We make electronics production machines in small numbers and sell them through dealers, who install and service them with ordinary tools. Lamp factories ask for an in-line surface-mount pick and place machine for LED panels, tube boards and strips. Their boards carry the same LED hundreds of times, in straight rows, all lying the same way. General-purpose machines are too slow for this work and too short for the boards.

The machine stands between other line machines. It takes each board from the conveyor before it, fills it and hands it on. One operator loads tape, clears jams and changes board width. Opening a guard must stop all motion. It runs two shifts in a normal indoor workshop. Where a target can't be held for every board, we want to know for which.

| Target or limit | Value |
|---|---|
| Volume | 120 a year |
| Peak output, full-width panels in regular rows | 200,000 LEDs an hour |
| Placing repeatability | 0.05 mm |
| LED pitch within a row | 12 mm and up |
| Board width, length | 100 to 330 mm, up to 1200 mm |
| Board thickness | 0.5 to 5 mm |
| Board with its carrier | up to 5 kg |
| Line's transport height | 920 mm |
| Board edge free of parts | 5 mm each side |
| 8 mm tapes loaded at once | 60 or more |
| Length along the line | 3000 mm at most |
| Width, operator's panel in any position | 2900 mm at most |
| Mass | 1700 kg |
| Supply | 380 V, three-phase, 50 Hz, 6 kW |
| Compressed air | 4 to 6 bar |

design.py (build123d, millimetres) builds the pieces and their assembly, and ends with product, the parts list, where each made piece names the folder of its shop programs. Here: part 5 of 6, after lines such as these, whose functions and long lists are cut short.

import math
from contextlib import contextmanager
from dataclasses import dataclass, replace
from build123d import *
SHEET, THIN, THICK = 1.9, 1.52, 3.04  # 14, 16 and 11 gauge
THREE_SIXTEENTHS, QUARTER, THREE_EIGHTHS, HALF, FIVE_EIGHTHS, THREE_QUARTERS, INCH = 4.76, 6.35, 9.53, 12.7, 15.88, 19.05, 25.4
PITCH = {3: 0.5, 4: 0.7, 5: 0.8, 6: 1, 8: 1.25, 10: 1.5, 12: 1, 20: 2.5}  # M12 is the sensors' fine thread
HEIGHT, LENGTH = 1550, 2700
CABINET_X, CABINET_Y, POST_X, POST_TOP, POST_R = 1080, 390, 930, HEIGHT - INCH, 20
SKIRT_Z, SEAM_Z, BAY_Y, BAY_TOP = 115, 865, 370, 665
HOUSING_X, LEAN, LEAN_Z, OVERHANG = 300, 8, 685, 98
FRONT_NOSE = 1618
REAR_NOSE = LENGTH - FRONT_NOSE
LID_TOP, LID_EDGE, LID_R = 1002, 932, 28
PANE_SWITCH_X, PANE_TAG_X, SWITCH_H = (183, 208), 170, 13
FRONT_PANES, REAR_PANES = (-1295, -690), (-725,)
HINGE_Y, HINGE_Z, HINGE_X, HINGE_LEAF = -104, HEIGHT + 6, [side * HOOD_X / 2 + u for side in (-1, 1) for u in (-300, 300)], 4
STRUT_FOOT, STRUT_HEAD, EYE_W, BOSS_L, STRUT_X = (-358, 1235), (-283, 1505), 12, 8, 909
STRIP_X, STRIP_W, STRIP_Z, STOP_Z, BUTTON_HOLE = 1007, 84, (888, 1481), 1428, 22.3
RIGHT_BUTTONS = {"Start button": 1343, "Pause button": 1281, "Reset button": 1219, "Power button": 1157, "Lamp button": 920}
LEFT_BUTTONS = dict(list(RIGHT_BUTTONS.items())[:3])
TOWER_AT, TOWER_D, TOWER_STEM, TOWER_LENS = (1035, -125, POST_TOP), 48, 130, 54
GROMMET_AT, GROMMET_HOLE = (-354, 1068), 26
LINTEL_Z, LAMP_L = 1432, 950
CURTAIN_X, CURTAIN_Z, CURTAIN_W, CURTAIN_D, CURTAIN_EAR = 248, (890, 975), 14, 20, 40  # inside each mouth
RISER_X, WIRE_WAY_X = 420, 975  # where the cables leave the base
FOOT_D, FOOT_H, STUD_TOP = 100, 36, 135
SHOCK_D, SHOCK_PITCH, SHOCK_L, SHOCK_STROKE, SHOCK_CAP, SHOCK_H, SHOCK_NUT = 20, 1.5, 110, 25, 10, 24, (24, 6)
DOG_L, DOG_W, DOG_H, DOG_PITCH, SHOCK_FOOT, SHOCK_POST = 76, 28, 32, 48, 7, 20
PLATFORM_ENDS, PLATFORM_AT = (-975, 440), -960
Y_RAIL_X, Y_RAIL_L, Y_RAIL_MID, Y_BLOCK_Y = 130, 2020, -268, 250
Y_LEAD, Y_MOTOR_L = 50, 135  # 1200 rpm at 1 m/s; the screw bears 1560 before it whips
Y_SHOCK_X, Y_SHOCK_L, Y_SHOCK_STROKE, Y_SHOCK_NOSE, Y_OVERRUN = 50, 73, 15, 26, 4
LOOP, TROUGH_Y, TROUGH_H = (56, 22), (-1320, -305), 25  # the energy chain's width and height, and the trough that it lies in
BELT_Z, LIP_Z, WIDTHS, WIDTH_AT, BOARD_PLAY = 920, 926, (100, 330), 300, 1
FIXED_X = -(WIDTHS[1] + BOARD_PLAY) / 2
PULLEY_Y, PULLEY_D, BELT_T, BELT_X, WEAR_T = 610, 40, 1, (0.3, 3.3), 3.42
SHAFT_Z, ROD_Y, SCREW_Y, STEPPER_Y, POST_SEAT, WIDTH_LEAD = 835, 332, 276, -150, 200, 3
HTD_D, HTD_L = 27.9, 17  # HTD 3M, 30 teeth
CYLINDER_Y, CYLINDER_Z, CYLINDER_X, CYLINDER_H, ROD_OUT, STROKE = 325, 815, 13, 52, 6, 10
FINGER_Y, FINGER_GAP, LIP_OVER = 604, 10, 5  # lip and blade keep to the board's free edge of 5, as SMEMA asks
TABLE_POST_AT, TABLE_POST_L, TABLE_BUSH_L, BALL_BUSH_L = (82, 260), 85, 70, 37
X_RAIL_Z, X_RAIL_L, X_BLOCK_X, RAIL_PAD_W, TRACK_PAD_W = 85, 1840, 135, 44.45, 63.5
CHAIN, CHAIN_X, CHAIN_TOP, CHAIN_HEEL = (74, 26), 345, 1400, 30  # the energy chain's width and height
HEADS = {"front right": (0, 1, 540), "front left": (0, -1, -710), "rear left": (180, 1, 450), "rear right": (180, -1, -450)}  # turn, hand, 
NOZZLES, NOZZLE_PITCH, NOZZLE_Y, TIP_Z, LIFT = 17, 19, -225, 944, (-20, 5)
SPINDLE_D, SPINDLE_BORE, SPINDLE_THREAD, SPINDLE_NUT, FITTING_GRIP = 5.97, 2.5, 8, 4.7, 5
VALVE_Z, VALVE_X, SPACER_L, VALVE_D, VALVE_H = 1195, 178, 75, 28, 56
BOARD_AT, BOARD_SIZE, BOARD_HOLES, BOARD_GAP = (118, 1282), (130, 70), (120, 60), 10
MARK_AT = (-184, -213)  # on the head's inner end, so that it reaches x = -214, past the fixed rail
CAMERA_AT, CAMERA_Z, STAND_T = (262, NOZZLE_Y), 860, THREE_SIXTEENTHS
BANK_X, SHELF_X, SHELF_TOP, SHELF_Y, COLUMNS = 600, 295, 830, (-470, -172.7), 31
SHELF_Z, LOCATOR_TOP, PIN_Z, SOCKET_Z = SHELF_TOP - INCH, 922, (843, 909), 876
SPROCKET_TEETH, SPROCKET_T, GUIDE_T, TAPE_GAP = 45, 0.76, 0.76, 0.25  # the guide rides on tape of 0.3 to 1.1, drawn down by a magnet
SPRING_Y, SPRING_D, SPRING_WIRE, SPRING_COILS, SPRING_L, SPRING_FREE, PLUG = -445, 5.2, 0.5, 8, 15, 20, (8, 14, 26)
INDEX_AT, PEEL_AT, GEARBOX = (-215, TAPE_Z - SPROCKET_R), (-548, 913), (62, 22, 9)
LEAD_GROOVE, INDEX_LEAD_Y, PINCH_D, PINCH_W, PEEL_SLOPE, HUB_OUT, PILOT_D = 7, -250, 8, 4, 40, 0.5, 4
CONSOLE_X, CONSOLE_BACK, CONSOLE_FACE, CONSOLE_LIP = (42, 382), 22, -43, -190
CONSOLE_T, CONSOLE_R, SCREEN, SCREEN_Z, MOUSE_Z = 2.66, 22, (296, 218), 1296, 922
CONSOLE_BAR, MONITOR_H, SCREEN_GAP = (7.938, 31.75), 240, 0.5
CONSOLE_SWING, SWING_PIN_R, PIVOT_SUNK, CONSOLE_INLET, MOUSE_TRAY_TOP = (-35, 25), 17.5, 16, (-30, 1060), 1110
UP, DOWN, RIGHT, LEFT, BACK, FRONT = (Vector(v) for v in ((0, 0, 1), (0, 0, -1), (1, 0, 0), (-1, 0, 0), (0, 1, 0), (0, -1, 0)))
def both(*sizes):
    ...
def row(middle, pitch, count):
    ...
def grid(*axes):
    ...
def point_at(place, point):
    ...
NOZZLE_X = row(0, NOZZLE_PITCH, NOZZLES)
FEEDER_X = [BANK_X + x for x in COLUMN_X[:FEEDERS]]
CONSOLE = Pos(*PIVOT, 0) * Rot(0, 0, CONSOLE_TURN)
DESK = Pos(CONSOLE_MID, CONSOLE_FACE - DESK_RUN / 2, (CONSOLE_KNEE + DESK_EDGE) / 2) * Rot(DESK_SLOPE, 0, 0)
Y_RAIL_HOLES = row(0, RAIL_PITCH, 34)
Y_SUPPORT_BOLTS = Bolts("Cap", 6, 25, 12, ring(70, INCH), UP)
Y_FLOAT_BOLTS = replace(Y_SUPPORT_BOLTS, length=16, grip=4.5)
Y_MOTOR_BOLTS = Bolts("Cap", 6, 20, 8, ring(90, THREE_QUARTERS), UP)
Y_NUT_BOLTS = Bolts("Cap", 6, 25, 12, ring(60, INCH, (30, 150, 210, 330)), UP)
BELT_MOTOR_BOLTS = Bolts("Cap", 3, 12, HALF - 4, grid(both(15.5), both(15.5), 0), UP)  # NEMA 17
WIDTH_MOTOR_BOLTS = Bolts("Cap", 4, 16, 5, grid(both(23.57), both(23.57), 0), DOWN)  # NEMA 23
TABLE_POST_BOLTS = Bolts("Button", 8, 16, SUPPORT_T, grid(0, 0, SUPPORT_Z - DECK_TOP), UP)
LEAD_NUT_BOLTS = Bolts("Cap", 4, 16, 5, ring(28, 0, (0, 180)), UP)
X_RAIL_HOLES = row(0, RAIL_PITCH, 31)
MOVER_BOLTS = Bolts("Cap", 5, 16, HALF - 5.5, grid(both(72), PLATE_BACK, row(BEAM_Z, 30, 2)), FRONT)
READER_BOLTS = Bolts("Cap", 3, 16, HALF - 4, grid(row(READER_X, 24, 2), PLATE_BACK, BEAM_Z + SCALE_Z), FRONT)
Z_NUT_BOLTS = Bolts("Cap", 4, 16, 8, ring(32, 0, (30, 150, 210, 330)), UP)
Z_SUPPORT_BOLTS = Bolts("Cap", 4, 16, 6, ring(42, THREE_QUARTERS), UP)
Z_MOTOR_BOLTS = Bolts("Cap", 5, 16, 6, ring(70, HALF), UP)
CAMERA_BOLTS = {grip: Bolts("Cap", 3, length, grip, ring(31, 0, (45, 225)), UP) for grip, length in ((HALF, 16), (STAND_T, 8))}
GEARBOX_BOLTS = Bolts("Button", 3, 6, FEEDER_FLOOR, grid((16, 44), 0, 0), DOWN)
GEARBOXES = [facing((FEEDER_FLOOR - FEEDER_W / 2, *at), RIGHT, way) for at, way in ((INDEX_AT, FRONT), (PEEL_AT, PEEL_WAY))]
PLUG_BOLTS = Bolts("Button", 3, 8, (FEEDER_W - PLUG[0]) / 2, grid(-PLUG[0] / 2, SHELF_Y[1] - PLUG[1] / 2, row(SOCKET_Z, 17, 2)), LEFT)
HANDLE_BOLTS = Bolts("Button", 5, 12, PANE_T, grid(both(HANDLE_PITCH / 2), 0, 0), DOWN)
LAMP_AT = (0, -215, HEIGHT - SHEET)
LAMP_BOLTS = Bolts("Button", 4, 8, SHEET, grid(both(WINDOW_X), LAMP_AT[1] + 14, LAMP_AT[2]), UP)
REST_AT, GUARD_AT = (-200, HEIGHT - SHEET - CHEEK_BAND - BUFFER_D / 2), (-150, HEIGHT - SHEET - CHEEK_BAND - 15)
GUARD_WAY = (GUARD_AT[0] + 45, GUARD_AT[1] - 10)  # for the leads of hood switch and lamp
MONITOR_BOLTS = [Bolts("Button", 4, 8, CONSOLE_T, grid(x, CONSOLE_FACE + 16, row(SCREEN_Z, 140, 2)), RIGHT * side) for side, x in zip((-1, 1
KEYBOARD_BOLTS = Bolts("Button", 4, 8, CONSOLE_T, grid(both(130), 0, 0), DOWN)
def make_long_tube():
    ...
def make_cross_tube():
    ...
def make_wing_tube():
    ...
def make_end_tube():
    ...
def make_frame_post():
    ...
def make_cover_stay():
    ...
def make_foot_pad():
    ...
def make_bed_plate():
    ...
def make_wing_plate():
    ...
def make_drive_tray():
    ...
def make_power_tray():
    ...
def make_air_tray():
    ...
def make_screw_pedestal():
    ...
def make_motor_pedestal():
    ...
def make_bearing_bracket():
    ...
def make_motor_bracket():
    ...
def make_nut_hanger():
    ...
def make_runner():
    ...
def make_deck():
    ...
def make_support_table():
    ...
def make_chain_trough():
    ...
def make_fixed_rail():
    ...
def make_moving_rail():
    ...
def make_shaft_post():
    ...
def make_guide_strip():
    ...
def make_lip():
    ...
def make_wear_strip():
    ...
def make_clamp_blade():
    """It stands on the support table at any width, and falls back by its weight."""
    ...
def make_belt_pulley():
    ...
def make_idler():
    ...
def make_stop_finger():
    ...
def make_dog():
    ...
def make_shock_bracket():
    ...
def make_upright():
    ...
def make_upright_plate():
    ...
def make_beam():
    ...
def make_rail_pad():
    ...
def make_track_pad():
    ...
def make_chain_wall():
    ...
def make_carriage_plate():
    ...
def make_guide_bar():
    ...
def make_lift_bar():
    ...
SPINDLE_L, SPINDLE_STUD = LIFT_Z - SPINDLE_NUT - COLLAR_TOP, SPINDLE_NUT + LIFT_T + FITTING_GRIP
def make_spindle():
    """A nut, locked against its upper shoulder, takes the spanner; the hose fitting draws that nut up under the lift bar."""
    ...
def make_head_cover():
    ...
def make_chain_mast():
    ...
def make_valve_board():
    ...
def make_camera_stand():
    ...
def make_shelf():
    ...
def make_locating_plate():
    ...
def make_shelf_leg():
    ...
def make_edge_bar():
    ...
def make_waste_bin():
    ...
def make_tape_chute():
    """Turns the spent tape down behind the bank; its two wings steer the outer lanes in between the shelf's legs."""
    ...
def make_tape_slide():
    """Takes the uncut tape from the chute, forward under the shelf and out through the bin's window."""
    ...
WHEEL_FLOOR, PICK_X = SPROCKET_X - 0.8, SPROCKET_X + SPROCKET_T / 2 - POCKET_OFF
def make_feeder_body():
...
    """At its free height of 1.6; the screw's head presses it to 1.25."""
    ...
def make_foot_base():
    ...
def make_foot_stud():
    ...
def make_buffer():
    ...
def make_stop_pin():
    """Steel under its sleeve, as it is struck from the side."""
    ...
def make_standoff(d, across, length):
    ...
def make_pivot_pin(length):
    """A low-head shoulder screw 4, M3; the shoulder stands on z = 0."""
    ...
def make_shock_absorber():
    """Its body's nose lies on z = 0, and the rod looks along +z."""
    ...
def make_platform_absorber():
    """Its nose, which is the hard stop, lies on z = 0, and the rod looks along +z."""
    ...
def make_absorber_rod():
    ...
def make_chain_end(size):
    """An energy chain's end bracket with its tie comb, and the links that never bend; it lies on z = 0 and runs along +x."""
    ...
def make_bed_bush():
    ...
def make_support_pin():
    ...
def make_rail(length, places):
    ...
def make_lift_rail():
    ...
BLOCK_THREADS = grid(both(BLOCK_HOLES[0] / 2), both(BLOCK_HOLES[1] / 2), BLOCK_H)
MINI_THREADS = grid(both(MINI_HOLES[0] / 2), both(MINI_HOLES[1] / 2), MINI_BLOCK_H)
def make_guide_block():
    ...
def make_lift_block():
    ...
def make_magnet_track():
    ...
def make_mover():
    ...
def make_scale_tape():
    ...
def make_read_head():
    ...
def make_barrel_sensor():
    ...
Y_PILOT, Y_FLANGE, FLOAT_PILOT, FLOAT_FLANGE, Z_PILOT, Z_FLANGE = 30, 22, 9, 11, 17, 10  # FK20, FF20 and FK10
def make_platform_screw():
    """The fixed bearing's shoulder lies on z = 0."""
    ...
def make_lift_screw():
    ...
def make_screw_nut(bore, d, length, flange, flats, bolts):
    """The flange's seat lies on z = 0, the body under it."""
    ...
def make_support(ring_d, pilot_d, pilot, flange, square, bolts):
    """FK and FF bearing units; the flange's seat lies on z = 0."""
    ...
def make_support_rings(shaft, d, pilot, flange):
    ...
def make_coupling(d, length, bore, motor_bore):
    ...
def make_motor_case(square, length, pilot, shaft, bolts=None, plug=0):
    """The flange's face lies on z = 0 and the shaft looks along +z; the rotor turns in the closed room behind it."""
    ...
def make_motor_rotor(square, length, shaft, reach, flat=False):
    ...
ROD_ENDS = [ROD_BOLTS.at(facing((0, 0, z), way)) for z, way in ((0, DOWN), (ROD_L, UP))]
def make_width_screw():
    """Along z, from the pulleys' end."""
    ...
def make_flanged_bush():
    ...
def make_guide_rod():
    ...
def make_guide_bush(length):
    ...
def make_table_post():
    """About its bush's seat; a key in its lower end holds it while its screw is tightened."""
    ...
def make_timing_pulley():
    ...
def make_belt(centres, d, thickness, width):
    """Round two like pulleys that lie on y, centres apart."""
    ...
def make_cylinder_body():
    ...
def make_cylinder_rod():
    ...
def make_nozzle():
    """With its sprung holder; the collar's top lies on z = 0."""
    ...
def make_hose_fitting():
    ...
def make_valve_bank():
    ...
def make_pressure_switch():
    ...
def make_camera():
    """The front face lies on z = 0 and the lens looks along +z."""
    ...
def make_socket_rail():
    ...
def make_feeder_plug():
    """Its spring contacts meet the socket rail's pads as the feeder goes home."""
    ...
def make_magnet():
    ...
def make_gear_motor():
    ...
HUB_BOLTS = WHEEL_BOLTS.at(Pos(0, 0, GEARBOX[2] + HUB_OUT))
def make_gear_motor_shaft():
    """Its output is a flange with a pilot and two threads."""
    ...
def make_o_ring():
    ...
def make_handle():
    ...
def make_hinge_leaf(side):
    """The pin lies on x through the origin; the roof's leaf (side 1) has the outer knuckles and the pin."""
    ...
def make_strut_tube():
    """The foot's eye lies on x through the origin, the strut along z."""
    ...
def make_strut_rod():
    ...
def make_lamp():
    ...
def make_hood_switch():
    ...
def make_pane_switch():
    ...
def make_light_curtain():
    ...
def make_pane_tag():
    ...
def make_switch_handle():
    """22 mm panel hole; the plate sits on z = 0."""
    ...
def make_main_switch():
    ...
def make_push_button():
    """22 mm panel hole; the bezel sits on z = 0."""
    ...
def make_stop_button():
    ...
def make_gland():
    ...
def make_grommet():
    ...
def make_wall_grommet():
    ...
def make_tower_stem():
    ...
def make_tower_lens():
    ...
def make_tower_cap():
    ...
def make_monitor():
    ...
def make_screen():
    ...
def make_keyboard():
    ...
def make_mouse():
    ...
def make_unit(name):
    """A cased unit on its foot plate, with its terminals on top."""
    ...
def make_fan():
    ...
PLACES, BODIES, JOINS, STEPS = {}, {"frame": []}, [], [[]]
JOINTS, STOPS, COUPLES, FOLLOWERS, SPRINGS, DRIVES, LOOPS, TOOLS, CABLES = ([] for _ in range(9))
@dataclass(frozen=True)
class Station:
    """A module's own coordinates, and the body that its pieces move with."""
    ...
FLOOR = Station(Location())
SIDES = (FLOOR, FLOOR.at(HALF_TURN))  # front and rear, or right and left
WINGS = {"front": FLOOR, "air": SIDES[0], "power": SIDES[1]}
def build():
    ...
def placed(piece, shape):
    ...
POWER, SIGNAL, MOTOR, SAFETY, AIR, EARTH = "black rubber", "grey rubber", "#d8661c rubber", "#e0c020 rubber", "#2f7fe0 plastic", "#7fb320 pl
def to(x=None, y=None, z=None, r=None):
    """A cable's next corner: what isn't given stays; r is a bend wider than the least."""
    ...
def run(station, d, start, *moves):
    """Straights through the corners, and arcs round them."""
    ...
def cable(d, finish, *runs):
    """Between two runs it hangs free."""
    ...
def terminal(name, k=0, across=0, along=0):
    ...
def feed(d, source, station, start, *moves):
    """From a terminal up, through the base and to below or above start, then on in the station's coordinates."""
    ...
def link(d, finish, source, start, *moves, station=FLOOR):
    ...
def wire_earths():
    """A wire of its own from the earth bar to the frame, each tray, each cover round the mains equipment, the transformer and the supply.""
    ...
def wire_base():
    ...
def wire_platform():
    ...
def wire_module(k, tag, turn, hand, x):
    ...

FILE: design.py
def wire_cabinet():
    ways = {side: iter(grid(row(WIRE_WAY_X, 8, 3), row(-200, 10, 4), 0)) for side in ("front right", "front left", "rear left", "rear right")}
    inputs = (terminal("Safety relay", 0, across, along) for across in (-9, -1, 7, 15) for along in row(12, 8, 5))

    def riser(side, d, source, z, *moves):
        x, y, _ = next(ways[side])
        return feed(d, source, SIDES[side.startswith("rear")], (-x if side in ("front left", "rear right") else x, y, z), *moves)

    for side, hand, buttons in (("front right", 1, RIGHT_BUTTONS), ("front left", -1, LEFT_BUTTONS), ("rear left", 1, {}), ("rear right", -1, {})):
        cable(5, SAFETY, riser(side, 5, next(inputs), STOP_Z, to(y=-290), to(hand * STRIP_X, -320), to(y=44 + SHEET * (not buttons) - CABINET_Y)))
        for k, (piece, z) in enumerate(buttons.items()):
            finish, source = (SAFETY, next(inputs)) if piece == "Reset button" else (SIGNAL, terminal("IO module", 0, 24 + 3 * hand, 6 * k - 26))
            cable(4, finish, riser(side, 4, source, z, to(y=-290), to(hand * STRIP_X, -320), to(y=42 - CABINET_Y)))
    for k, (side, end) in enumerate(zip(("front right", "rear left"), SIDES)):
        y, z = GUARD_WAY
        cable(4, SAFETY, riser(side, 4, next(inputs), z - 3, to(y=y), to(x=POST_X - 8), to(y=GUARD_AT[0] + 18)))
        hood = run(end.on(f"{side.split()[0]} hood"), 4, (800, HINGE_Y - 26, HEIGHT - 15), to(x=LAMP_L / 2 + 50), to(y=LAMP_AT[1]), to(z=LAMP_AT[2] - 68), to(x=LAMP_L / 2))
        cable(4, POWER, riser(side, 4, terminal("IO module", 0, 24, 8 + 8 * k), z + 3, to(y=y), to(x=POST_X - 40)), hood)
    for end, nose, panes in zip(SIDES, (FRONT_NOSE, REAR_NOSE), (FRONT_PANES, REAR_PANES)):
        for k, y in enumerate(panes):
            moves = to(x=HOUSING_X - 8 - 5 * k), to(y=20 - BAY_Y), to(z=LID_TOP - 10), to(x=PANE_SWITCH_X[1] + 22 - 5 * k), to(y=y), to(x=PANE_SWITCH_X[1])
            link(4, SAFETY, next(inputs), (RISER_X + 8 * k, -28 + 5 * k, 750), *moves, station=end)
        for side in (-1, 1):  # sender and receiver
            moves = to(x=side * (HOUSING_X - 14)), to(y=80 - nose), to(x=side * CURTAIN_X), to(z=CURTAIN_Z[0] + 20), to(y=SHEET + CURTAIN_D - nose)
            link(4, SAFETY, next(inputs), (side * (RISER_X + 24), -52, 712), *moves, station=end)
    cable(6, SIGNAL, riser("front right", 6, terminal("IO module", 0, 24, 24), 1380, to(*TOWER_AT[:2]), to(z=POST_TOP + TOWER_STEM - 36)))
    console, (y, z), inlet = Station(CONSOLE, "console"), GROMMET_AT, Vector(CONSOLE_X[0], *CONSOLE_INLET)
    keyboard = point_at(DESK, DOWN * 35)
    for k, (d, finish, rise, moves) in enumerate(((10, POWER, -3, [to(x=110), to(z=SCREEN_Z - MONITOR_H / 2)]), (5, AIR, 5.5, [to(x=140), to(*keyboard), to(*DESK.position)]))):
        inside = riser("front right", d, terminal("Computer", 0, 12 + 12 * k, -60), z + rise, to(y=y), to(x=CABINET_X + 12))
        cable(d, finish, inside, run(console, d, inlet + UP * rise, *moves))


def wire_feeder(k, x):
    """Each motor has a pair for 24 V and a pair for the bus; they pass under the tape's channel."""
    feeder, plug = FLOOR.at(Pos(x, 0, 0)).on(f"feeder {k}"), to(y=SHELF_Y[1] - PLUG[1])
    tail = point_at(GEARBOXES[1], (GEARBOX[0] - 11, 0, 0))
    for u, finish in ((-0.9, POWER), (0.9, "red rubber")):
        cable(1.8, finish, run(feeder, 1.8, (-3, tail.Y + u, tail.Z + u), to(y=tail.Y + 8 + u, z=SOCKET_Z - 1.7 + u), plug))
        cable(1.8, finish, run(feeder, 1.8, (-3, INDEX_LEAD_Y + u, INDEX_AT[1] - GEARBOX[1] / 2), to(z=SOCKET_Z + 1.7 + u), plug))


def wire():
    wire_earths()
    wire_base()
    wire_platform()
    for k, (tag, place) in enumerate(HEADS.items()):
        wire_module(k, tag, *place)
    wire_cabinet()
    for k, x in enumerate(FEEDER_X, 1):
        wire_feeder(k, x)


# ================================================================ what each piece is
WHITE, BLUE, BLACK = "#f1f1ee paint", "#1257c8 paint", "black paint"
DARK, BRIGHT, TINTED = "#17181a anodised aluminium", "aluminium", "#004cff clear"
S235, DC01, ALLOY, SOFT_ALLOY, STAINLESS = "mild steel S235", "steel DC01", "aluminium 6061-T6", "aluminium 5052-H32", "stainless steel 304"


def made(material, finish, *names, **more):
    return {name: {"folder": name.lower().replace(" ", "_"), "material": material, "finish": finish, **more} for name in names}


def bought(name, material, finish, grams, *threads, **more):
    return {"bought": name, "material": material, "finish": finish, "grams": grams, **({"threads": list(threads)} if threads else {}), **more}


def thread(male, d, start, end, pitch=None):
    ends = [list(e) if isinstance(e, Vector) else [0, 0, e] for e in (start, end)]
    return {"male": male, "d": d, "pitch": pitch or PITCH[d], "from": ends[0], "to": ends[1]}


def sockets(points, way, d, depth):
    return [thread(False, d, p, p + way * depth) for p in points]


def takes(*sets):
    return [t for b in sets for t in sockets(b.points, -b.out, b.d, b.depth)]


def pair(name, fixed, moving):
    return {piece: bought(name, *sheet) for piece, *sheet in (fixed, moving)}


STEEL, GROUND_STEEL, CASE = ("steel", "steel"), ("bearing steel", "ground steel"), ("aluminium", BLACK)
PIECES = {
    **made(S235, BLACK, "Long tube", "Cross tube", "Wing tube", "End tube", "Frame post", "Cover stay", "Foot pad", "Bed plate", "Wing plate", "Upright", "Upright plate", "Runner", "Chain mast", "Camera stand"),
    **made(S235, "#55585d paint", "Beam", "Rail pad", "Track pad"),
    **made(S235, "zinc steel", "Drive tray", "Power tray", "Air tray", "Support table"),
    **made(DC01, WHITE, "Front side right", "Front side left", "Rear side left", "Rear side right", "Nose", "Recess", "Bay panel", "Lower end right", "Lower end left", "End arch right", "End arch left",
           "End sheet right", "End sheet left", "Inner wall", "Hood", "Hood cheek", "Waste bin", "Chain wall", "Service hatch"),
    **made(S235, WHITE, "Roof beam", "Short boss", "Long boss"),
    **made(DC01, BLACK, "Head cover", "Button strip right", "Button strip left", "Mouse tray", "Tape chute", "Tape slide", "Chain trough"),
    **made(STAINLESS, "stainless steel", "Front lid", "Rear lid", "Pane ledge", "Lid bar", "Lip", "Wear strip", "Clamp blade", "Sprocket", "Channel cover", "Feeder latch"),
    **made("stainless steel 430", "stainless steel", "Tape guide"),
    **made("spring steel", "steel", "Latch spring"),
    **made("stainless steel 303", "stainless steel", "Stop finger"),
    **made("stainless steel 303", "stainless steel", "Spindle", threads=[thread(True, 5, -1.5, -SPINDLE_THREAD), thread(True, 5, SPINDLE_L + 1.5, SPINDLE_L + SPINDLE_STUD)]),
    **made(ALLOY, DARK, "Carriage plate", "Guide bar", "Bearing bracket", "Motor bracket", "Deck", "Fixed rail", "Moving rail", "Shaft post"),
    **made(ALLOY, DARK, "Screw pedestal", threads=[thread(False, SHOCK_D, *grid(Y_SHOCK_X, 0, (0, INCH)), SHOCK_PITCH)]),
    **made(ALLOY, DARK, "Motor pedestal", "Nut hanger", "Lift bar", "Dog"),
    **made(ALLOY, DARK, "Shock bracket", threads=[thread(False, SHOCK_D, *grid(both(SHOCK_POST / 2), 0, SHOCK_H), SHOCK_PITCH)]),
    **made(ALLOY, BRIGHT, "Shelf", "Locating plate", "Shelf leg", "Edge bar", "Belt pulley", "Guide strip", "Peel wheel", "Pivot block", "Console arm"),
    **made(ALLOY, "#55575a anodised aluminium", "Feeder body"),
    **made(ALLOY, BLUE, "Hood bar", "Console bar"),
    **made(SOFT_ALLOY, BLUE, "Console shell", "Console face", "Console back"),
    **made("acrylic", TINTED, "Window", "Lid pane"),
    **made("acetal (POM)", "black plastic", "Idler"),
    **made("FR4", "green", "Valve board"),
    # guides and screws
    **pair("profile rail and carriages 20, standard, 2020 long, 17.8 kN", ("Platform rail", *GROUND_STEEL, 4460), ("Platform block", *GROUND_STEEL, 300, *sockets(BLOCK_THREADS, DOWN, 5, 7))),
    **pair("profile rail and carriages 20, standard, 1840 long, 17.8 kN", ("Traverse rail", *GROUND_STEEL, 4065), ("Traverse block", *GROUND_STEEL, 300, *sockets(BLOCK_THREADS, DOWN, 5, 7))),
    **pair("profile rail and carriage miniature 15, standard, 120 long, 4.61 kN", ("Lift rail", *GROUND_STEEL, 127), ("Lift block", *GROUND_STEEL, 59, *sockets(MINI_THREADS, DOWN, 3, 4.5))),
    **pair("ball screw and nut 25 x 50, thread 1512 long, 8.5 kN", ("Platform screw", *GROUND_STEEL, 5700, thread(True, 20, Y_PILOT + Y_FLANGE, Y_PILOT + Y_FLANGE + 14, 1)), ("Platform nut", *GROUND_STEEL, 660)),
    **pair("ball screw and nut 12 x 10, thread 92 long, 4 kN", ("Lift screw", *GROUND_STEEL, 105, thread(True, 10, Z_PILOT + Z_FLANGE, Z_PILOT + Z_FLANGE + 10, 1)), ("Lift nut", *GROUND_STEEL, 110)),
    **pair("lead screw and nut Tr12 x 3, thread 360 long", ("Width screw", *STEEL, 300), ("Width nut", "bronze", "brass", 55)),
    **pair("ball screw support FK20 with paired angular-contact bearings 7204", ("Fixed support", "steel", "blackened steel", 750), ("Fixed support rings", *GROUND_STEEL, 150)),
    **pair("ball screw support FF20 with deep groove bearing 6204", ("Floating support", "steel", "blackened steel", 300), ("Floating support rings", *GROUND_STEEL, 70)),
    **pair("ball screw support FK10 with paired angular-contact bearings 7000", ("Lift support", "steel", "blackened steel", 180), ("Lift support rings", *GROUND_STEEL, 35)),
    "Platform lock nut": bought("bearing lock nut M20 x 1", "steel", "blackened steel", 23, thread(False, 20, 0, 11, 1)),
    "Lift lock nut": bought("bearing lock nut M10 x 1", "steel", "blackened steel", 5, thread(False, 10, 0, 8, 1)),
    "Platform coupling": bought("clamp disc coupling 50 x 60, bores 17 and 19, 25 N m", "aluminium", BRIGHT, 260),
    "Lift coupling": bought("clamp disc coupling 32 x 36, bores 8 and 14, 4 N m", "aluminium", BRIGHT, 60),
    "Guide rod": bought("hardened ground shaft 16 h6 x 394, both ends tapped M8", *GROUND_STEEL, 610, *takes(*ROD_ENDS)),
    "Rod washer": bought("large or penny washer ISO7093 M8, 24 x 2, zinc steel", "steel", "zinc steel", 6),
    "Ball bush": bought("square-flanged linear ball bush LMK16UU", *GROUND_STEEL, 120),
    "Table bush": bought("square-flanged guide bush 16 x 28 x 70, bronze with solid lubricant", "bronze", "bronze", 280),
    "Table post": bought("hardened ground shaft 16 h6 x 85, one end tapped M8, hexagon socket in the other", *GROUND_STEEL, 127, *takes(TABLE_POST_BOLTS)),
    "Rod collar": bought("clamp collar 16 x 28 x 10", "steel", "blackened steel", 32),
    "Screw bush": bought("sintered bronze bush, flanged, 8 x 12 x 12", "bronze", "bronze", 7),
    "Timing pulley": bought("timing pulley 30-3M-09 with hub and set screw, bore 8", "aluminium", BRIGHT, 22, thread(False, 4, Vector(10, 0, 3), Vector(4, 0, 3))),
    "Motor belt": bought("timing belt HTD 3M, 9 wide, endless, 342 long", "rubber", "black rubber", 8),  # its teeth are left off
    "Link belt": bought("timing belt HTD 3M, 9 wide, endless, 1194 long", "rubber", "black rubber", 27),
    "Board belt": bought("antistatic flat belt 3 x 1 with a polyester tensile layer, 15 N at 1%, endless, 2543 long", "rubber", "#1d5c38 rubber", 9),  # drawn as it runs, stretched by 1%
    "Peel tyre": {"bought": "ORING 25x1.5", "finish": "black rubber"},
    **pair("miniature ball bearing 693ZZ, 3 x 8 x 4", ("Pinch race", *GROUND_STEEL, 0.35), ("Pinch roller", *GROUND_STEEL, 0.55)),
    "Buffer": bought("urethane buffer 16 x 30 with stud M6", "TPU", "#d9a520 plastic", 10, thread(True, 6, 0, -10)),
    "Stop pin": bought("stop pin 16 x 30, steel core 12 in a urethane sleeve, with stud M6", "steel", "#d9a520 plastic", 32, thread(True, 6, 0, -11)),
    "Shock absorber": bought("hydraulic shock absorber M20 x 1.5, stroke 25, 100 J in an emergency, with cap", "steel", "blackened steel", 200, thread(True, SHOCK_D, -1, 1 - SHOCK_L, SHOCK_PITCH)),
    **pair("hydraulic shock absorber M20 x 1.5, stroke 15, 59 J, with return spring and stop face, without cap",
           ("Platform absorber", "steel", "blackened steel", 130, thread(True, SHOCK_D, -1, 1 - Y_SHOCK_L, SHOCK_PITCH)), ("Absorber rod", "steel", "chrome", 15)),
    "Shock nut": bought("lock nut M20 x 1.5, hexagon 24, 6 thick", "steel", "blackened steel", 9, thread(False, SHOCK_D, 0, SHOCK_NUT[1], SHOCK_PITCH)),
    "Head chain end": bought("energy chain 74 x 26, radius 80, 960 long, with end brackets and tie combs", "PA6", "black plastic", 300),
    "Platform chain end": bought("energy chain 56 x 22, radius 35, 1230 long, with end brackets and tie combs", "PA6", "black plastic", 250),
    "Bed bush": bought("snap bush for a 50 hole", "PA6", "black plastic", 7),
    "Support pin": bought("board support pin 124 high on a pot magnet 20", "steel", "nickel", 35),
    "Blade spacer": bought("round spacer 6.2 x 12 x 3.5, nylon", "PA6", "white plastic", 0.4),
    "Cylinder spacer": bought("round spacer M4 x 10, bore 4.3, outside 8, aluminium", "aluminium", BRIGHT, 1),
    # motors and cylinders
    **pair("iron-core linear motor 220 N, 600 N peak, 220 V 2.5 A, with magnet tracks", ("Magnet track", "steel", "nickel", 2000), ("Mover", "steel", BLACK, 2100, *takes(MOVER_BOLTS))),
    **pair("AC servo motor 80 mm, 220 V 1000 W, 3.18 N m, with encoder", ("Platform servo", *CASE, 2600), ("Platform servo shaft", *STEEL, 900)),
    **pair("AC servo motor 60 mm, 220 V 400 W, 1.27 N m, with absolute encoder and 24 V brake", ("Lift servo", *CASE, 1350), ("Lift servo shaft", *STEEL, 400)),
    **pair("NEMA stepper motor 23, 56 x 56, D shaft 8 x 30, 1.2 N m", ("Width motor", *CASE, 520), ("Width motor shaft", *STEEL, 180)),
    **pair("NEMA stepper motor 17, 42 x 40, D shaft 5, 0.45 N m", ("Belt motor", *CASE, 230, *takes(BELT_MOTOR_BOLTS)), ("Belt motor shaft", *STEEL, 70)),
    **pair("flat worm gear motor with output flange, encoder and bus driver, 24 V 3 W, 0.15 N m", ("Feeder motor", *STEEL, 40, *takes(GEARBOX_BOLTS)), ("Feeder motor shaft", *STEEL, 12, *takes(HUB_BOLTS))),
    **pair("free-mount air cylinder 20 x 10, spring return, 173 N at 6 bar", ("Cylinder", "aluminium", BRIGHT, 110), ("Cylinder rod", *STEEL, 30, thread(False, 4, CYLINDER_H + ROD_OUT, CYLINDER_H + ROD_OUT - 9))),
    **pair("friction gas spring with eyes 8/18, stroke 185, 140 N, stays where it is left", ("Strut tube", "steel", BLACK, 170), ("Strut rod", "steel", "chrome", 110)),
    **pair("butt hinge 60 x 64, stainless", ("Roof leaf", "stainless steel", "stainless steel", 75), ("Hood leaf", "stainless steel", "stainless steel", 65)),
    # module
    "Nozzle": bought("pick-up nozzle with O-ring and sprung holder, 4 mm travel, M5", "stainless steel", "stainless steel", 4, thread(False, 5, 0, -9)),
    "Hose fitting": bought("push-in fitting 4 mm, female M5, with sealing ring", "brass", "nickel", 5, thread(False, 5, 0, 6.5)),
    "Spindle nut": {"bought": "ISO4032 M5"},
    "Valve bank": bought("manifold with blow-off regulator and 17 vacuum and blow-off valves, 24 V 1 W each", "aluminium", "#9a9ca0 plastic", 900),
    "Valve spacer": bought("hexagon standoff M6 x 75, male to female", *STEEL, 50, thread(True, 6, 0, -12), thread(False, 6, SPACER_L, SPACER_L - 12)),
    "Board spacer": bought("hexagon standoff M3 x 10, male to female", "brass", "nickel", 2, thread(True, 3, 0, -6), thread(False, 3, BOARD_GAP, BOARD_GAP - 6)),
    "Pressure switch": bought("digital pressure switch 30 x 30, 24 V, with panel clips", "ABS", "#2a7f62 plastic", 40),
    "Scale tape": bought("magnetic scale tape 10 x 1.7, self-adhesive", "stainless steel", "stainless steel", 120),
    "Read head": bought("magnetic scale read head, 1 um, 5 V", "zinc", BLACK, 60, *takes(READER_BOLTS)),
    "Home switch": bought("inductive sensor M12 x 1, 4 mm on all metals, 24 V", "brass", "nickel", 25, thread(True, 12, 9, -30)),
    "Board sensor": bought("optical sensor M12 x 1 with background suppression, 24 V, 200 mm", "brass", "nickel", 25, thread(True, 12, 9, -30)),
    "Sensor nut": bought("thin panel nut M12x1, hexagon 17, 4 thick, brass", "brass", "nickel", 4, thread(False, 12, 0, 4)),
    "Camera": bought("industrial camera 29 x 29 with lens and LED ring, 12 V 3 W", "aluminium", BRIGHT, 110, *sockets(CAMERA_BOLTS[STAND_T].points, DOWN, 3, 6)),
    "Socket rail": bought("feeder connector rail, 19 mm pitch, 24 V 10 A and RS-485", "PA6", "black plastic", 450),
    "Feeder plug": bought("blind-mating feeder plug with four spring contacts, 24 V 2 A and RS-485", "PA6", "black plastic", 5, *takes(PLUG_BOLTS)),
    "Guide magnet": {"bought": "MAGNET 4x3"},
    "Guide pin": bought("low-head shoulder screw 4 x 1, M3", *STEEL, 0.6, thread(True, 3, 0, -4)),
    "Latch pin": bought("low-head shoulder screw 4 x 3, M3", *STEEL, 0.8, thread(True, 3, 0, -4)),
    # fittings
    **pair("levelling foot M20 x 100, base 100, 2000 kg", ("Foot base", "cast iron", BLACK, 1100), ("Foot stud", "steel", "zinc steel", 300, thread(True, 20, FOOT_H + 16, STUD_TOP))),
    "Foot nut": {"bought": "ISO4032 M20", "finish": "blackened steel"},
    "Handle": bought("bow handle 96 with brass inserts M5", "PA6", "black plastic", 40, *sockets(HANDLE_BOLTS.points, UP, 5, 10)),
    "Idler screw": bought("shoulder screw 6 x 10, M5, ISO 7379, 12.9", *STEEL, 6, thread(True, 5, 0, -9.5)),
    "Blade screw": bought("shoulder screw 6 x 5, M5, ISO 7379, 12.9", *STEEL, 5, thread(True, 5, 0, -9.5)),
    "Strut screw": bought("shoulder screw 8 x 12, M6, ISO 7379, 12.9", *STEEL, 12, thread(True, 6, 0, -11)),

    "Pivot screw": bought("shoulder screw 12 x 50, M10, ISO 7379, 12.9", *STEEL, 65, thread(True, 10, 0, -16)),
    "Swing pin": bought("hardened dowel pin 6 m6 x 16, steel, ISO 8734", "hardened steel, 60 HRC", "ground steel", 3.55),
    "Clinch nut": {"bought": "CLINCH M4"},
    "Rivet nut": bought("blind rivet nut M4, flat head, sheet 0.5-3, steel", "steel", "zinc steel", 1.38, thread(False, 4, -5.5, -10)),
    "Clinch stud": {"bought": "STUD M5x12", "finish": WHITE},  # its head lies flush under the cover's paint, and its thread is masked
    "Lock nut": {"bought": "ISO7040 M5"},
    "Earth lug": bought("bare ring terminal 6 mm2, M5", "copper", "tin", 2.2),
    "Friction washer": bought("nylon washer 12 x 28 x 1", "PA6", "black plastic", 1),
    "Disc spring": bought("disc spring DIN 2093 C, 25 x 12.2 x 0.7, 600 N", "spring steel", "blackened steel", 2, flexible=True),
    "Gland": bought("cable gland M20", "PA6", "black plastic", 12, thread(True, 20, 0, -12, 1.5)),
    "Gland nut": bought("gland lock nut M20 x 1.5", "PA6", "black plastic", 3, thread(False, 20, 0, 6, 1.5)),
    "Grommet": bought("rubber grommet for a 26 hole", "rubber", "black rubber", 12),
    "Wall grommet": bought("rubber grommet for a 22 hole", "rubber", "black rubber", 2),
    # controls
    "Stop button": bought("emergency stop button 22 mm, 40 mm head, twist release, 2 NC", "PA6", "#d0201c plastic", 60, thread(True, 22, 0, -16, 1.5)),
    "Stop disc": bought("emergency stop ground, 60 mm", "ABS", "#f2c200 plastic", 3),
    **{piece: bought("panel push button 22 mm, lit 24 V, 1 NO", "PA6", f"{colour} plastic", 35, thread(True, 22, 0, -14, 1.5))
       for piece, colour in zip(RIGHT_BUTTONS, ("#7fe0b0", "#f0905a", "#e8e8e8", "#1c6b48", "#ffffff"))},
    "Button nut": bought("fixing ring M22 x 1.5", "PA6", "black plastic", 3, thread(False, 22, 0, 6, 1.5)),
    **{piece: bought("signal tower 48 mm, three LED tiers, 24 V 4 W", "PC", f"{colour} plastic", grams)
       for piece, colour, grams in (("Tower stem", "#f1f1ee", 220), ("Green lens", "#3fc04a", 50), ("Amber lens", "#f0a020", 50), ("Red lens", "#d02428", 50), ("Tower cap", "#f1f1ee", 12))},
    "Hood switch": bought("inductive safety switch, two channels, 4 mm, 24 V", "PBT", "#c0281e plastic", 40),  # it sees the hood's cheek 2 mm above it
    "Pane switch": bought("RFID safety switch, two channels, 15 mm, 24 V", "PBT", "black plastic", 40),
    "Pane tag": bought("self-adhesive RFID tag 16 x 3", "PBT", "black plastic", 1),
    "Light curtain": bought("safety light curtain, finger resolution, 85 high, sender or receiver, two channels, the board's beam blanked, 24 V", *CASE, 70),
    "Main switch": bought("load-break switch, three poles, 380 V 25 A, for central fixing", "PA6", "grey plastic", 130, thread(False, 22, 0, 13, 1.5)),
    "Switch handle": bought("padlockable main switch handle 64 x 64, central fixing 22 mm", "PA6", "#d0201c plastic", 70, thread(True, 22, 0, -12, 1.5)),
    "Lamp": bought("LED batten 950 with tapped steel hangers, 24 V 14 W", "PC", "white plastic", 250, *takes(LAMP_BOLTS)),
    **pair("open-frame monitor 15 inch, 24 V 20 W", ("Monitor", "steel", BLACK, 1700, *takes(*MONITOR_BOLTS)), ("Screen", "glass", "#35b8e8 plastic", 350)),
    "Keyboard": bought("panel keyboard, USB", "ABS", "#4a4a4c plastic", 480, *takes(KEYBOARD_BOLTS)),
    "Mouse": bought("cordless mouse", "ABS", "black plastic", 80),
    # in the base
    "Traverse drive": bought("linear motor drive 220 V, 3 A, 9 A peak, with quick stop, safe torque off and dynamic brake", *CASE, 1400),
    "Lift drive": bought("servo drive 220 V 400 W, 8 A peak, with quick stop, safe torque off and brake output", *CASE, 1000),
    "Platform drive": bought("servo drive 220 V 1000 W, 17 A peak, with quick stop, safe torque off and dynamic brake", *CASE, 1700),
    "Stepper driver": bought("stepper driver 24 V 4 A", *CASE, 280),
    "Computer": bought("industrial computer with motion card and five camera ports, 220 V 150 W", "steel", "grey paint", 6500),
    "Transformer": bought("three-phase transformer 380 V to 220 V, 6 kVA, with inrush limiter", "steel", "grey paint", 48000),
    "Main breaker": bought("circuit breaker, four poles, 380 V 16 A, curve D, with residual-current block", "PA6", "white plastic", 650),
    "Drive fuses": bought("fuse rail, nine ways, 220 V, 6 A and 10 A", "PA6", "grey plastic", 450),
    "Feeder fuses": bought("fuse block, four ways, 24 V 10 A", "PA6", "grey plastic", 150),
    "Feeder supply": bought("enclosed power supply 24 V 40 A", "aluminium", BRIGHT, 1900),
    "Branch breakers": bought("circuit breakers on a rail, 220 V, 6 A, 6 A and 4 A", "PA6", "white plastic", 380),
    "Fuse block": bought("fuse block, eight ways, 24 V, 1 A to 16 A", "PA6", "grey plastic", 250),
    "Contactor": bought("contactor, four poles, 25 A, with mirror contact, coil 24 V", "PA6", "grey plastic", 380),
    "Safety relay": bought("programmable safety relay, two channels, monitored manual reset, immediate and delayed outputs, 24 V", "PA6", "#f2c200 plastic", 450),
    "Power supply": bought("enclosed power supply 24 V 25 A", "aluminium", BRIGHT, 1300),
    "IO module": bought("input and output module, 32 + 32 with fused outputs, 24 V, RS-485", "PA6", "#2a7f62 plastic", 300),
    "Earth bar": bought("earth bar with screw terminals, 63 A", "brass", "brass", 200),
    "Vacuum pump": bought("dry vane vacuum pump 380 V 750 W, 25 m3/h, with filter and overload cut-out", "cast iron", "grey paint", 28000),
    "Air regulator": bought("filter and regulator G3/8 with pressure switch, 10 bar", "aluminium", "grey paint", 900),
    "Valve terminal": bought("valve terminal, two 3/2 valves, 24 V", "aluminium", BRIGHT, 500),
    "Dump valve": bought("safety dump valve G3/8, 3/2, vents without power, 24 V", "aluminium", "#f2c200 paint", 450),
    "Fan": bought("fan 120 x 38 on a foot, 24 V 7 W", "PBT", "black plastic", 300),
}
STANDARDS = {"Cap screw": "ISO4762", "Button screw": "ISO7380", "Set screw": "ISO4026", "Dowel": "ISO2338"}


def work_cycle():
    """Clamp, read the board's mark, then pick and place with the two diagonal pairs of modules in turn, while the platform steps on."""
    pick, touch, mark = FEEDER_X[0] + PICK_X - NOZZLE_X[0], LIP_Z + 0.2 - TIP_Z, FIXED_X + 12 - MARK_AT[0]
    over = lambda hands, x: {f"{tag} traverse": hand * x - at for tag, (_, hand, at) in HEADS.items() if hand in hands}
    lift = lambda z: {f"{tag} lift": z for tag in HEADS}
    feed = lambda steps: {f"feeder {k + 1} {what}": -steps * 360 / SPROCKET_TEETH for k in range(len(FEEDER_X)) for what in ("index", "peel")}
    moves = [({"fixed belt": -720, "moving belt": 720, "board stop": STROKE, "width": WIDTHS[1] - WIDTH_AT}, 0.6),
             ({"table": STROKE - 1.6, "platform": 160, **over((-1,), pick), **over((1,), mark)}, 0.7),
             ({"platform": 900, **over((1,), pick)}, 1), (lift(touch), 0.15), (lift(0), 0.15)]
    for k, hand in enumerate((1, -1, 1)):
        moves += [({**over((hand,), 0), **over((-hand,), pick), "platform": 900 + 120 * (k + 1), **feed(k + 1)}, 0.6), (lift(touch), 0.15), (lift(0), 0.15)]
    moves.append(({**over((1, -1), pick), "platform": PLATFORM_ENDS[1] - PLATFORM_AT - 5, "table": 0, "board stop": 0}, 0.7))
    return [{"move": move, "seconds": seconds} for move, seconds in moves]


if __name__ == "__main__":
    build()
    wire()
    assembly = Compound(children=[
        *placed("Long tube", make_long_tube()),  # Long tube
        *placed("Cross tube", make_cross_tube()),  # Cross tube
        *placed("Wing tube", make_wing_tube()),  # Wing tube
        *placed("End tube", make_end_tube()),  # End tube
        *placed("Frame post", make_frame_post()),  # Frame post
        *placed("Wing plate", make_wing_plate()),  # Wing plate
        *placed("Cover stay", make_cover_stay()),  # Cover stay
        *placed("Bed plate", make_bed_plate()),  # Bed plate
        *placed("Foot pad", make_foot_pad()),  # Foot pad
        *placed("Foot base", make_foot_base()),  # Foot base
        *placed("Foot stud", make_foot_stud()),  # Foot stud
        *placed("Foot nut", make_nut(20, 30, 18)),  # Foot nut
        *placed("Drive tray", make_drive_tray()),  # Drive tray
        *placed("Traverse drive", make_unit("Traverse drive")),  # Traverse drive
        *placed("Lift drive", make_unit("Lift drive")),  # Lift drive
        *placed("Platform drive", make_unit("Platform drive")),  # Platform drive
        *placed("Stepper driver", make_unit("Stepper driver")),  # Stepper driver
        *placed("Computer", make_unit("Computer")),  # Computer
        *placed("Drive fuses", make_unit("Drive fuses")),  # Drive fuses
        *placed("Earth lug", make_earth_lug()),  # Earth lug
        *placed("Air tray", make_air_tray()),  # Air tray
        *placed("Vacuum pump", make_unit("Vacuum pump")),  # Vacuum pump
        *placed("Air regulator", make_unit("Air regulator")),  # Air regulator
        *placed("Dump valve", make_unit("Dump valve")),  # Dump valve
        *placed("Feeder fuses", make_unit("Feeder fuses")),  # Feeder fuses
        *placed("Valve terminal", make_unit("Valve terminal")),  # Valve terminal
        *placed("Fan", make_fan()),  # Fan
        *placed("Power tray", make_power_tray()),  # Power tray
        *placed("Transformer", make_unit("Transformer")),  # Transformer
        *placed("Main breaker", make_unit("Main breaker")),  # Main breaker
        *placed("Branch breakers", make_unit("Branch breakers")),  # Branch breakers
        *placed("Contactor", make_unit("Contactor")),  # Contactor
        *placed("Safety relay", make_unit("Safety relay")),  # Safety relay
        *placed("Power supply", make_unit("Power supply")),  # Power supply
        *placed("Feeder supply", make_unit("Feeder supply")),  # Feeder supply
        *placed("Fuse block", make_unit("Fuse block")),  # Fuse block
        *placed("IO module", make_unit("IO module")),  # IO module
        *placed("Earth bar", make_unit("Earth bar")),  # Earth bar
        *placed("Platform rail", make_rail(Y_RAIL_L, Y_RAIL_HOLES)),  # Platform rail
        *placed("Platform block", make_guide_block()),  # Platform block
        *placed("Home switch", make_barrel_sensor()),  # Home switch
        *placed("Sensor nut", make_nut(12, 17, 4)),  # Sensor nut
        *placed("Screw pedestal", make_screw_pedestal()),  # Screw pedestal
        *placed("Platform absorber", make_platform_absorber()),  # Platform absorber
        *placed("Absorber rod", make_absorber_rod()),  # Absorber rod
        *placed("Buffer", make_buffer()),  # Buffer
        *placed("Platform screw", make_platform_screw()),  # Platform screw
        *placed("Platform nut", make_screw_nut(25, 47, 45, 74, 56, Y_NUT_BOLTS)),  # Platform nut
        *placed("Nut hanger", make_nut_hanger()),  # Nut hanger
        *placed("Floating support", make_support(30, 57, FLOAT_PILOT, FLOAT_FLANGE, 68, Y_FLOAT_BOLTS)),  # Floating support
        *placed("Floating support rings", make_support_rings(20, 30, FLOAT_PILOT, FLOAT_FLANGE)),  # Floating support rings
        *placed("Fixed support", make_support(30, 57, Y_PILOT, Y_FLANGE, 68, Y_SUPPORT_BOLTS)),  # Fixed support
        *placed("Fixed support rings", make_support_rings(20, 30, Y_PILOT, Y_FLANGE)),  # Fixed support rings
        *placed("Platform lock nut", make_nut(20, 26, 11)),  # Platform lock nut
        *placed("Platform coupling", make_coupling(50, 60, 17, 19)),  # Platform coupling
        *placed("Motor pedestal", make_motor_pedestal()),  # Motor pedestal
        *placed("Platform servo", make_motor_case(80, Y_MOTOR_L, 70, 19, Y_MOTOR_BOLTS, 14)),  # Platform servo
        *placed("Platform servo shaft", make_motor_rotor(80, Y_MOTOR_L, 19, 40)),  # Platform servo shaft
        *placed("Bed bush", make_bed_bush()),  # Bed bush
        *placed("Chain trough", make_chain_trough()),  # Chain trough
        *placed("Platform chain end", make_chain_end(LOOP)),  # Platform chain end
        *placed("Runner", make_runner()),  # Runner
        *placed("Deck", make_deck()),  # Deck
        *placed("Board sensor", make_barrel_sensor()),  # Board sensor
        *placed("Fixed rail", make_fixed_rail()),  # Fixed rail
        *placed("Screw bush", make_flanged_bush()),  # Screw bush
        *placed("Wear strip", make_wear_strip()),  # Wear strip
        *placed("Belt motor", make_motor_case(42, 40, 22, 5)),  # Belt motor
        *placed("Belt motor shaft", make_motor_rotor(42, 40, 5, 24, flat=True)),  # Belt motor shaft
        *placed("Belt pulley", make_belt_pulley()),  # Belt pulley
        *placed("Idler", make_idler()),  # Idler
        *placed("Idler screw", make_shoulder_screw(6, 10, 5, 9.5)),  # Idler screw
        *placed("Board belt", make_belt(2 * PULLEY_Y, PULLEY_D, BELT_T, BELT_X[1] - BELT_X[0])),  # Board belt
        *placed("Cylinder", make_cylinder_body()),  # Cylinder
        *placed("Cylinder rod", make_cylinder_rod()),  # Cylinder rod
        *placed("Cylinder spacer", make_ring(4.3, 8, FINGER_GAP)),  # Cylinder spacer
        *placed("Table bush", make_guide_bush(TABLE_BUSH_L)),  # Table bush
        *placed("Table post", make_table_post()),  # Table post
        *placed("Support table", make_support_table()),  # Support table
        *placed("Support pin", make_support_pin()),  # Support pin
        *placed("Blade spacer", make_ring(6.2, 12, 3.5)),  # Blade spacer
        *placed("Blade screw", make_shoulder_screw(6, 5, 5, 9.5)),  # Blade screw
        *placed("Clamp blade", make_clamp_blade()),  # Clamp blade
        *placed("Guide strip", make_guide_strip()),  # Guide strip
        *placed("Lip", make_lip()),  # Lip
        *placed("Stop finger", make_stop_finger()),  # Stop finger
        *placed("Width motor", make_motor_case(56.4, 56, 38.1, 8, WIDTH_MOTOR_BOLTS)),  # Width motor
        *placed("Width motor shaft", make_motor_rotor(56.4, 56, 8, 30, flat=True)),  # Width motor shaft
        *placed("Guide rod", make_guide_rod()),  # Guide rod
        *placed("Rod collar", make_ring(16, 28, 10)),  # Rod collar
        *placed("Moving rail", make_moving_rail()),  # Moving rail
        *placed("Ball bush", make_guide_bush(BALL_BUSH_L)),  # Ball bush
        *placed("Width screw", make_width_screw()),  # Width screw
        *placed("Width nut", make_screw_nut(12, 18, 25, 36, 22, LEAD_NUT_BOLTS)),  # Width nut
        *placed("Shaft post", make_shaft_post()),  # Shaft post
        *placed("Rod washer", make_ring(8.4, 24, 2)),  # Rod washer
        *placed("Timing pulley", make_timing_pulley()),  # Timing pulley
        *placed("Motor belt", make_belt(SCREW_Y + STEPPER_Y, HTD_D, 1.2, 9)),  # Motor belt
        *placed("Link belt", make_belt(2 * SCREW_Y, HTD_D, 1.2, 9)),  # Link belt
        *placed("Bay panel", make_bay_panel()),  # Bay panel
        *placed("Camera stand", make_camera_stand()),  # Camera stand
        *placed("Camera", make_camera()),  # Camera
        *placed("Tape slide", make_tape_slide()),  # Tape slide
        *placed("Shelf leg", make_shelf_leg()),  # Shelf leg
        *placed("Shelf", make_shelf()),  # Shelf
        *placed("Edge bar", make_edge_bar()),  # Edge bar
        *placed("Locating plate", make_locating_plate()),  # Locating plate
        *placed("Socket rail", make_socket_rail()),  # Socket rail
        *placed("Waste bin", make_waste_bin()),  # Waste bin
        *placed("Upright plate", make_upright_plate()),  # Upright plate
        *placed("Upright", make_upright()),  # Upright
        *placed("Beam", make_beam()),  # Beam
        *placed("Rail pad", make_rail_pad()),  # Rail pad
        *placed("Track pad", make_track_pad()),  # Track pad
        *placed("Chain wall", make_chain_wall()),  # Chain wall
        *placed("Traverse rail", make_rail(X_RAIL_L, X_RAIL_HOLES)),  # Traverse rail
        *placed("Magnet track", make_magnet_track()),  # Magnet track
        *placed("Scale tape", make_scale_tape()),  # Scale tape
        *placed("Stop pin", make_stop_pin()),  # Stop pin
        *placed("Shock bracket", make_shock_bracket()),  # Shock bracket
        *placed("Shock absorber", make_shock_absorber()),  # Shock absorber
        *placed("Shock nut", make_nut(SHOCK_D, *SHOCK_NUT)),  # Shock nut
        *placed("Head chain end", make_chain_end(CHAIN)),  # Head chain end
        *placed("Traverse block", make_guide_block()),  # Traverse block
        *placed("Carriage plate", make_carriage_plate()),  # Carriage plate
        *placed("Mover", make_mover()),  # Mover
        *placed("Read head", make_read_head()),  # Read head
        *placed("Dog", make_dog()),  # Dog
        *placed("Chain mast", make_chain_mast()),  # Chain mast
        *placed("Guide bar", make_guide_bar()),  # Guide bar
        *placed("Lift rail", make_lift_rail()),  # Lift rail
        *placed("Lift block", make_lift_block()),  # Lift block
        *placed("Lift bar", make_lift_bar()),  # Lift bar
        *placed("Spindle", make_spindle()),  # Spindle
        *placed("Spindle nut", make_nut(5, 8, SPINDLE_NUT)),  # Spindle nut
        *placed("Nozzle", make_nozzle()),  # Nozzle
        *placed("Hose fitting", make_hose_fitting()),  # Hose fitting
        *placed("Lift screw", make_lift_screw()),  # Lift screw
        *placed("Lift nut", make_screw_nut(12, 24, 22, 40, 28, Z_NUT_BOLTS)),  # Lift nut
        *placed("Bearing bracket", make_bearing_bracket()),  # Bearing bracket
        *placed("Lift support", make_support(16, 34, Z_PILOT, Z_FLANGE, 42, Z_SUPPORT_BOLTS)),  # Lift support
        *placed("Lift support rings", make_support_rings(10, 16, Z_PILOT, Z_FLANGE)),  # Lift support rings
        *placed("Lift lock nut", make_nut(10, 13.5, 8)),  # Lift lock nut
        *placed("Lift coupling", make_coupling(32, 36, 8, 14)),  # Lift coupling
        *placed("Motor bracket", make_motor_bracket()),  # Motor bracket
        *placed("Lift servo", make_motor_case(60, 136, 50, 14, Z_MOTOR_BOLTS, 12)),  # Lift servo
        *placed("Lift servo shaft", make_motor_rotor(60, 136, 14, 30)),  # Lift servo shaft
        *placed("Board spacer", make_standoff(3, 5.5, BOARD_GAP)),  # Board spacer
        *placed("Valve board", make_valve_board()),  # Valve board
        *placed("Valve spacer", make_standoff(6, 10, SPACER_L)),  # Valve spacer
        *placed("Valve bank", make_valve_bank()),  # Valve bank
        *placed("Head cover", make_head_cover()),  # Head cover
        *placed("Pressure switch", make_pressure_switch()),  # Pressure switch
        *placed("Tape chute", make_tape_chute()),  # Tape chute
        *placed("Nose", make_nose()),  # Nose
        *placed("Recess", make_recess()),  # Recess
        *placed("Front side right", make_front_side_right()),  # Front side right
        *placed("Clinch nut", make_clinch_nut()),  # Clinch nut
        *placed("Front side left", make_front_side_left()),  # Front side left
        *placed("Rivet nut", make_rivet_nut()),  # Rivet nut
        *placed("Service hatch", make_service_hatch()),  # Service hatch
        *placed("Light curtain", make_light_curtain()),  # Light curtain
        *placed("Gland", make_gland()),  # Gland
        *placed("Gland nut", make_nut(20, 26, 6)),  # Gland nut
        *placed("Front lid", make_front_lid()),  # Front lid
        *placed("Pane ledge", make_pane_ledge()),  # Pane ledge
        *placed("Clinch stud", make_clinch_stud()),  # Clinch stud
        *placed("Lid bar", make_lid_bar()),  # Lid bar
        *placed("Pane switch", make_pane_switch()),  # Pane switch
        *placed("Lock nut", make_lock_nut()),  # Lock nut
        *placed("Lid pane", make_lid_pane()),  # Lid pane
        *placed("Pane tag", make_pane_tag()),  # Pane tag
        *placed("Handle", make_handle()),  # Handle
        *placed("Rear side left", make_rear_side_left()),  # Rear side left
        *placed("Rear side right", make_rear_side_right()),  # Rear side right
        *placed("Rear lid", make_rear_lid()),  # Rear lid
        *placed("Lower end right", make_lower_end_right()),  # Lower end right
        *placed("End arch right", make_end_arch_right()),  # End arch right
        *placed("End sheet right", make_end_sheet_right()),  # End sheet right
        *placed("Inner wall", make_inner_wall()),  # Inner wall
        *placed("Long boss", make_long_boss()),  # Long boss
        *placed("Short boss", make_short_boss()),  # Short boss
        *placed("Wall grommet", make_wall_grommet()),  # Wall grommet
        *placed("Button strip right", make_button_strip_right()),  # Button strip right
        *placed("Stop disc", make_ring(22.3, 60, 1)),  # Stop disc
        *placed("Stop button", make_stop_button()),  # Stop button
        *placed("Start button", make_push_button()),  # Start button
        *placed("Pause button", make_push_button()),  # Pause button
        *placed("Reset button", make_push_button()),  # Reset button
        *placed("Power button", make_push_button()),  # Power button
        *placed("Lamp button", make_push_button()),  # Lamp button
        *placed("Button nut", make_ring(22, 29, 6)),  # Button nut
        *placed("Grommet", make_grommet()),  # Grommet
        *placed("Lower end left", make_lower_end_left()),  # Lower end left
        *placed("Switch handle", make_switch_handle()),  # Switch handle
        *placed("Main switch", make_main_switch()),  # Main switch
        *placed("End arch left", make_end_arch_left()),  # End arch left
        *placed("End sheet left", make_end_sheet_left()),  # End sheet left
        *placed("Button strip left", make_button_strip_left()),  # Button strip left
        *placed("Hood switch", make_hood_switch()),  # Hood switch
        *placed("Roof beam", make_roof_beam()),  # Roof beam
        *placed("Tower stem", make_tower_stem()),  # Tower stem
        *placed("Green lens", make_tower_lens()),  # Green lens
        *placed("Amber lens", make_tower_lens()),  # Amber lens
        *placed("Red lens", make_tower_lens()),  # Red lens
        *placed("Tower cap", make_tower_cap()),  # Tower cap
        *placed("Strut tube", make_strut_tube()),  # Strut tube
        *placed("Strut rod", make_strut_rod()),  # Strut rod
        *placed("Strut screw", make_shoulder_screw(8, EYE_W, 6, 11)),  # Strut screw
        *placed("Hood", make_hood()),  # Hood
        *placed("Hood cheek", make_hood_cheek()),  # Hood cheek
        *placed("Window", make_window()),  # Window
        *placed("Hood bar", make_hood_bar()),  # Hood bar
        *placed("Lamp", make_lamp()),  # Lamp
        *placed("Roof leaf", make_hinge_leaf(1)),  # Roof leaf
        *placed("Hood leaf", make_hinge_leaf(-1)),  # Hood leaf
        *placed("Pivot block", make_pivot_block()),  # Pivot block
        *placed("Swing pin", make_dowel(6, 16)),  # Swing pin
        *placed("Friction washer", make_ring(12.1, 28, 1)),  # Friction washer
        *placed("Console shell", make_console_shell()),  # Console shell
        *placed("Console bar", make_console_bar()),  # Console bar
        *placed("Console face", make_console_face()),  # Console face
        *placed("Monitor", make_monitor()),  # Monitor
        *placed("Screen", make_screen()),  # Screen
        *placed("Console arm", make_console_arm()),  # Console arm
        *placed("Keyboard", make_keyboard()),  # Keyboard
        *placed("Console back", make_console_back()),  # Console back
        *placed("Mouse tray", make_mouse_tray()),  # Mouse tray
        *placed("Disc spring", make_disc_spring()),  # Disc spring
        *placed("Pivot screw", make_shoulder_screw(12, 50, 10, 16)),  # Pivot screw
        *placed("Mouse", make_mouse()),  # Mouse
        *placed("Feeder body", make_feeder_body()),  # Feeder body
        *placed("Feeder motor", make_gear_motor()),  # Feeder motor
        *placed("Feeder motor shaft", make_gear_motor_shaft()),  # Feeder motor shaft
        *placed("Sprocket", make_sprocket()),  # Sprocket
        *placed("Peel wheel", make_peel_wheel()),  # Peel wheel
        *placed("Peel tyre", make_o_ring()),  # Peel tyre
        *placed("Pinch race", make_pinch_ring(False)),  # Pinch race
        *placed("Pinch roller", make_pinch_ring(True)),  # Pinch roller
        *placed("Tape guide", make_tape_guide()),  # Tape guide
        *placed("Guide magnet", make_magnet()),  # Guide magnet
        *placed("Guide pin", make_pivot_pin(1)),  # Guide pin
        *placed("Channel cover", make_channel_cover()),  # Channel cover
        *placed("Feeder plug", make_feeder_plug()),  # Feeder plug
        *placed("Feeder latch", make_feeder_latch()),  # Feeder latch
        *placed("Latch spring", make_latch_spring()),  # Latch spring
        *placed("Latch pin", make_pivot_pin(3)),  # Latch pin
        *placed("Button screw M3x5", make_button_screw(3, 5)),  # Button screw M3x5
        *placed("Button screw M3x6", make_button_screw(3, 6)),  # Button screw M3x6
        *placed("Button screw M3x8", make_button_screw(3, 8)),  # Button screw M3x8
        *placed("Button screw M4x8", make_button_screw(4, 8)),  # Button screw M4x8
        *placed("Button screw M4x10", make_button_screw(4, 10)),  # Button screw M4x10
        *placed("Button screw M4x16", make_button_screw(4, 16)),  # Button screw M4x16
        *placed("Button screw M5x8", make_button_screw(5, 8)),  # Button screw M5x8
        *placed("Button screw M5x10", make_button_screw(5, 10)),  # Button screw M5x10
        *placed("Button screw M5x12", make_button_screw(5, 12)),  # Button screw M5x12
        *placed("Button screw M8x16", make_button_screw(8, 16)),  # Button screw M8x16
        *placed("Cap screw M3x6", make_cap_screw(3, 6)),  # Cap screw M3x6
        *placed("Cap screw M3x8", make_cap_screw(3, 8)),  # Cap screw M3x8
        *placed("Cap screw M3x12", make_cap_screw(3, 12)),  # Cap screw M3x12
        *placed("Cap screw M3x16", make_cap_screw(3, 16)),  # Cap screw M3x16
        *placed("Cap screw M4x10", make_cap_screw(4, 10)),  # Cap screw M4x10
        *placed("Cap screw M4x12", make_cap_screw(4, 12)),  # Cap screw M4x12
        *placed("Cap screw M4x16", make_cap_screw(4, 16)),  # Cap screw M4x16
        *placed("Cap screw M4x20", make_cap_screw(4, 20)),  # Cap screw M4x20
        *placed("Cap screw M4x35", make_cap_screw(4, 35)),  # Cap screw M4x35
        *placed("Cap screw M4x45", make_cap_screw(4, 45)),  # Cap screw M4x45
        *placed("Cap screw M5x12", make_cap_screw(5, 12)),  # Cap screw M5x12
        *placed("Cap screw M5x16", make_cap_screw(5, 16)),  # Cap screw M5x16
        *placed("Cap screw M5x25", make_cap_screw(5, 25)),  # Cap screw M5x25
        *placed("Cap screw M6x16", make_cap_screw(6, 16)),  # Cap screw M6x16
        *placed("Cap screw M6x20", make_cap_screw(6, 20)),  # Cap screw M6x20
        *placed("Cap screw M6x25", make_cap_screw(6, 25)),  # Cap screw M6x25
        *placed("Cap screw M6x30", make_cap_screw(6, 30)),  # Cap screw M6x30
        *placed("Cap screw M6x55", make_cap_screw(6, 55)),  # Cap screw M6x55
        *placed("Cap screw M8x16", make_cap_screw(8, 16)),  # Cap screw M8x16
        *placed("Cap screw M8x25", make_cap_screw(8, 25)),  # Cap screw M8x25
        *placed("Cap screw M8x30", make_cap_screw(8, 30)),  # Cap screw M8x30
        *placed("Cap screw M8x35", make_cap_screw(8, 35)),  # Cap screw M8x35
        *placed("Cap screw M10x40", make_cap_screw(10, 40)),  # Cap screw M10x40
        *placed("Dowel 3x14", make_dowel(3, 14)),  # Dowel 3x14
        *placed("Dowel 6x14", make_dowel(6, 14)),  # Dowel 6x14
        *placed("Dowel 6x20", make_dowel(6, 20)),  # Dowel 6x20
        *placed("Dowel 8x32", make_dowel(8, 32)),  # Dowel 8x32
        *placed("Set screw M3x4", make_set_screw(3, 4)),  # Set screw M3x4
        *placed("Set screw M4x6", make_set_screw(4, 6)),  # Set screw M4x6
    ])
    fasteners = {piece: {"bought": f"{STANDARDS[kind]} {size}"} for piece in PLACES for kind, _, size in [piece.rpartition(" ")] if kind in STANDARDS}
    product = {
        "name": "HT-F9 LED pick and place machine",
        "yearly": 120,
        "pieces": {**PIECES, **fasteners},
        "bodies": BODIES,
        "joins": JOINS,
        "joints": JOINTS,
        "stops": STOPS,
        "loops": LOOPS,
        "couples": COUPLES,
        "followers": FOLLOWERS,
        "springs": SPRINGS,
        "drives": DRIVES,
        "tools": TOOLS,
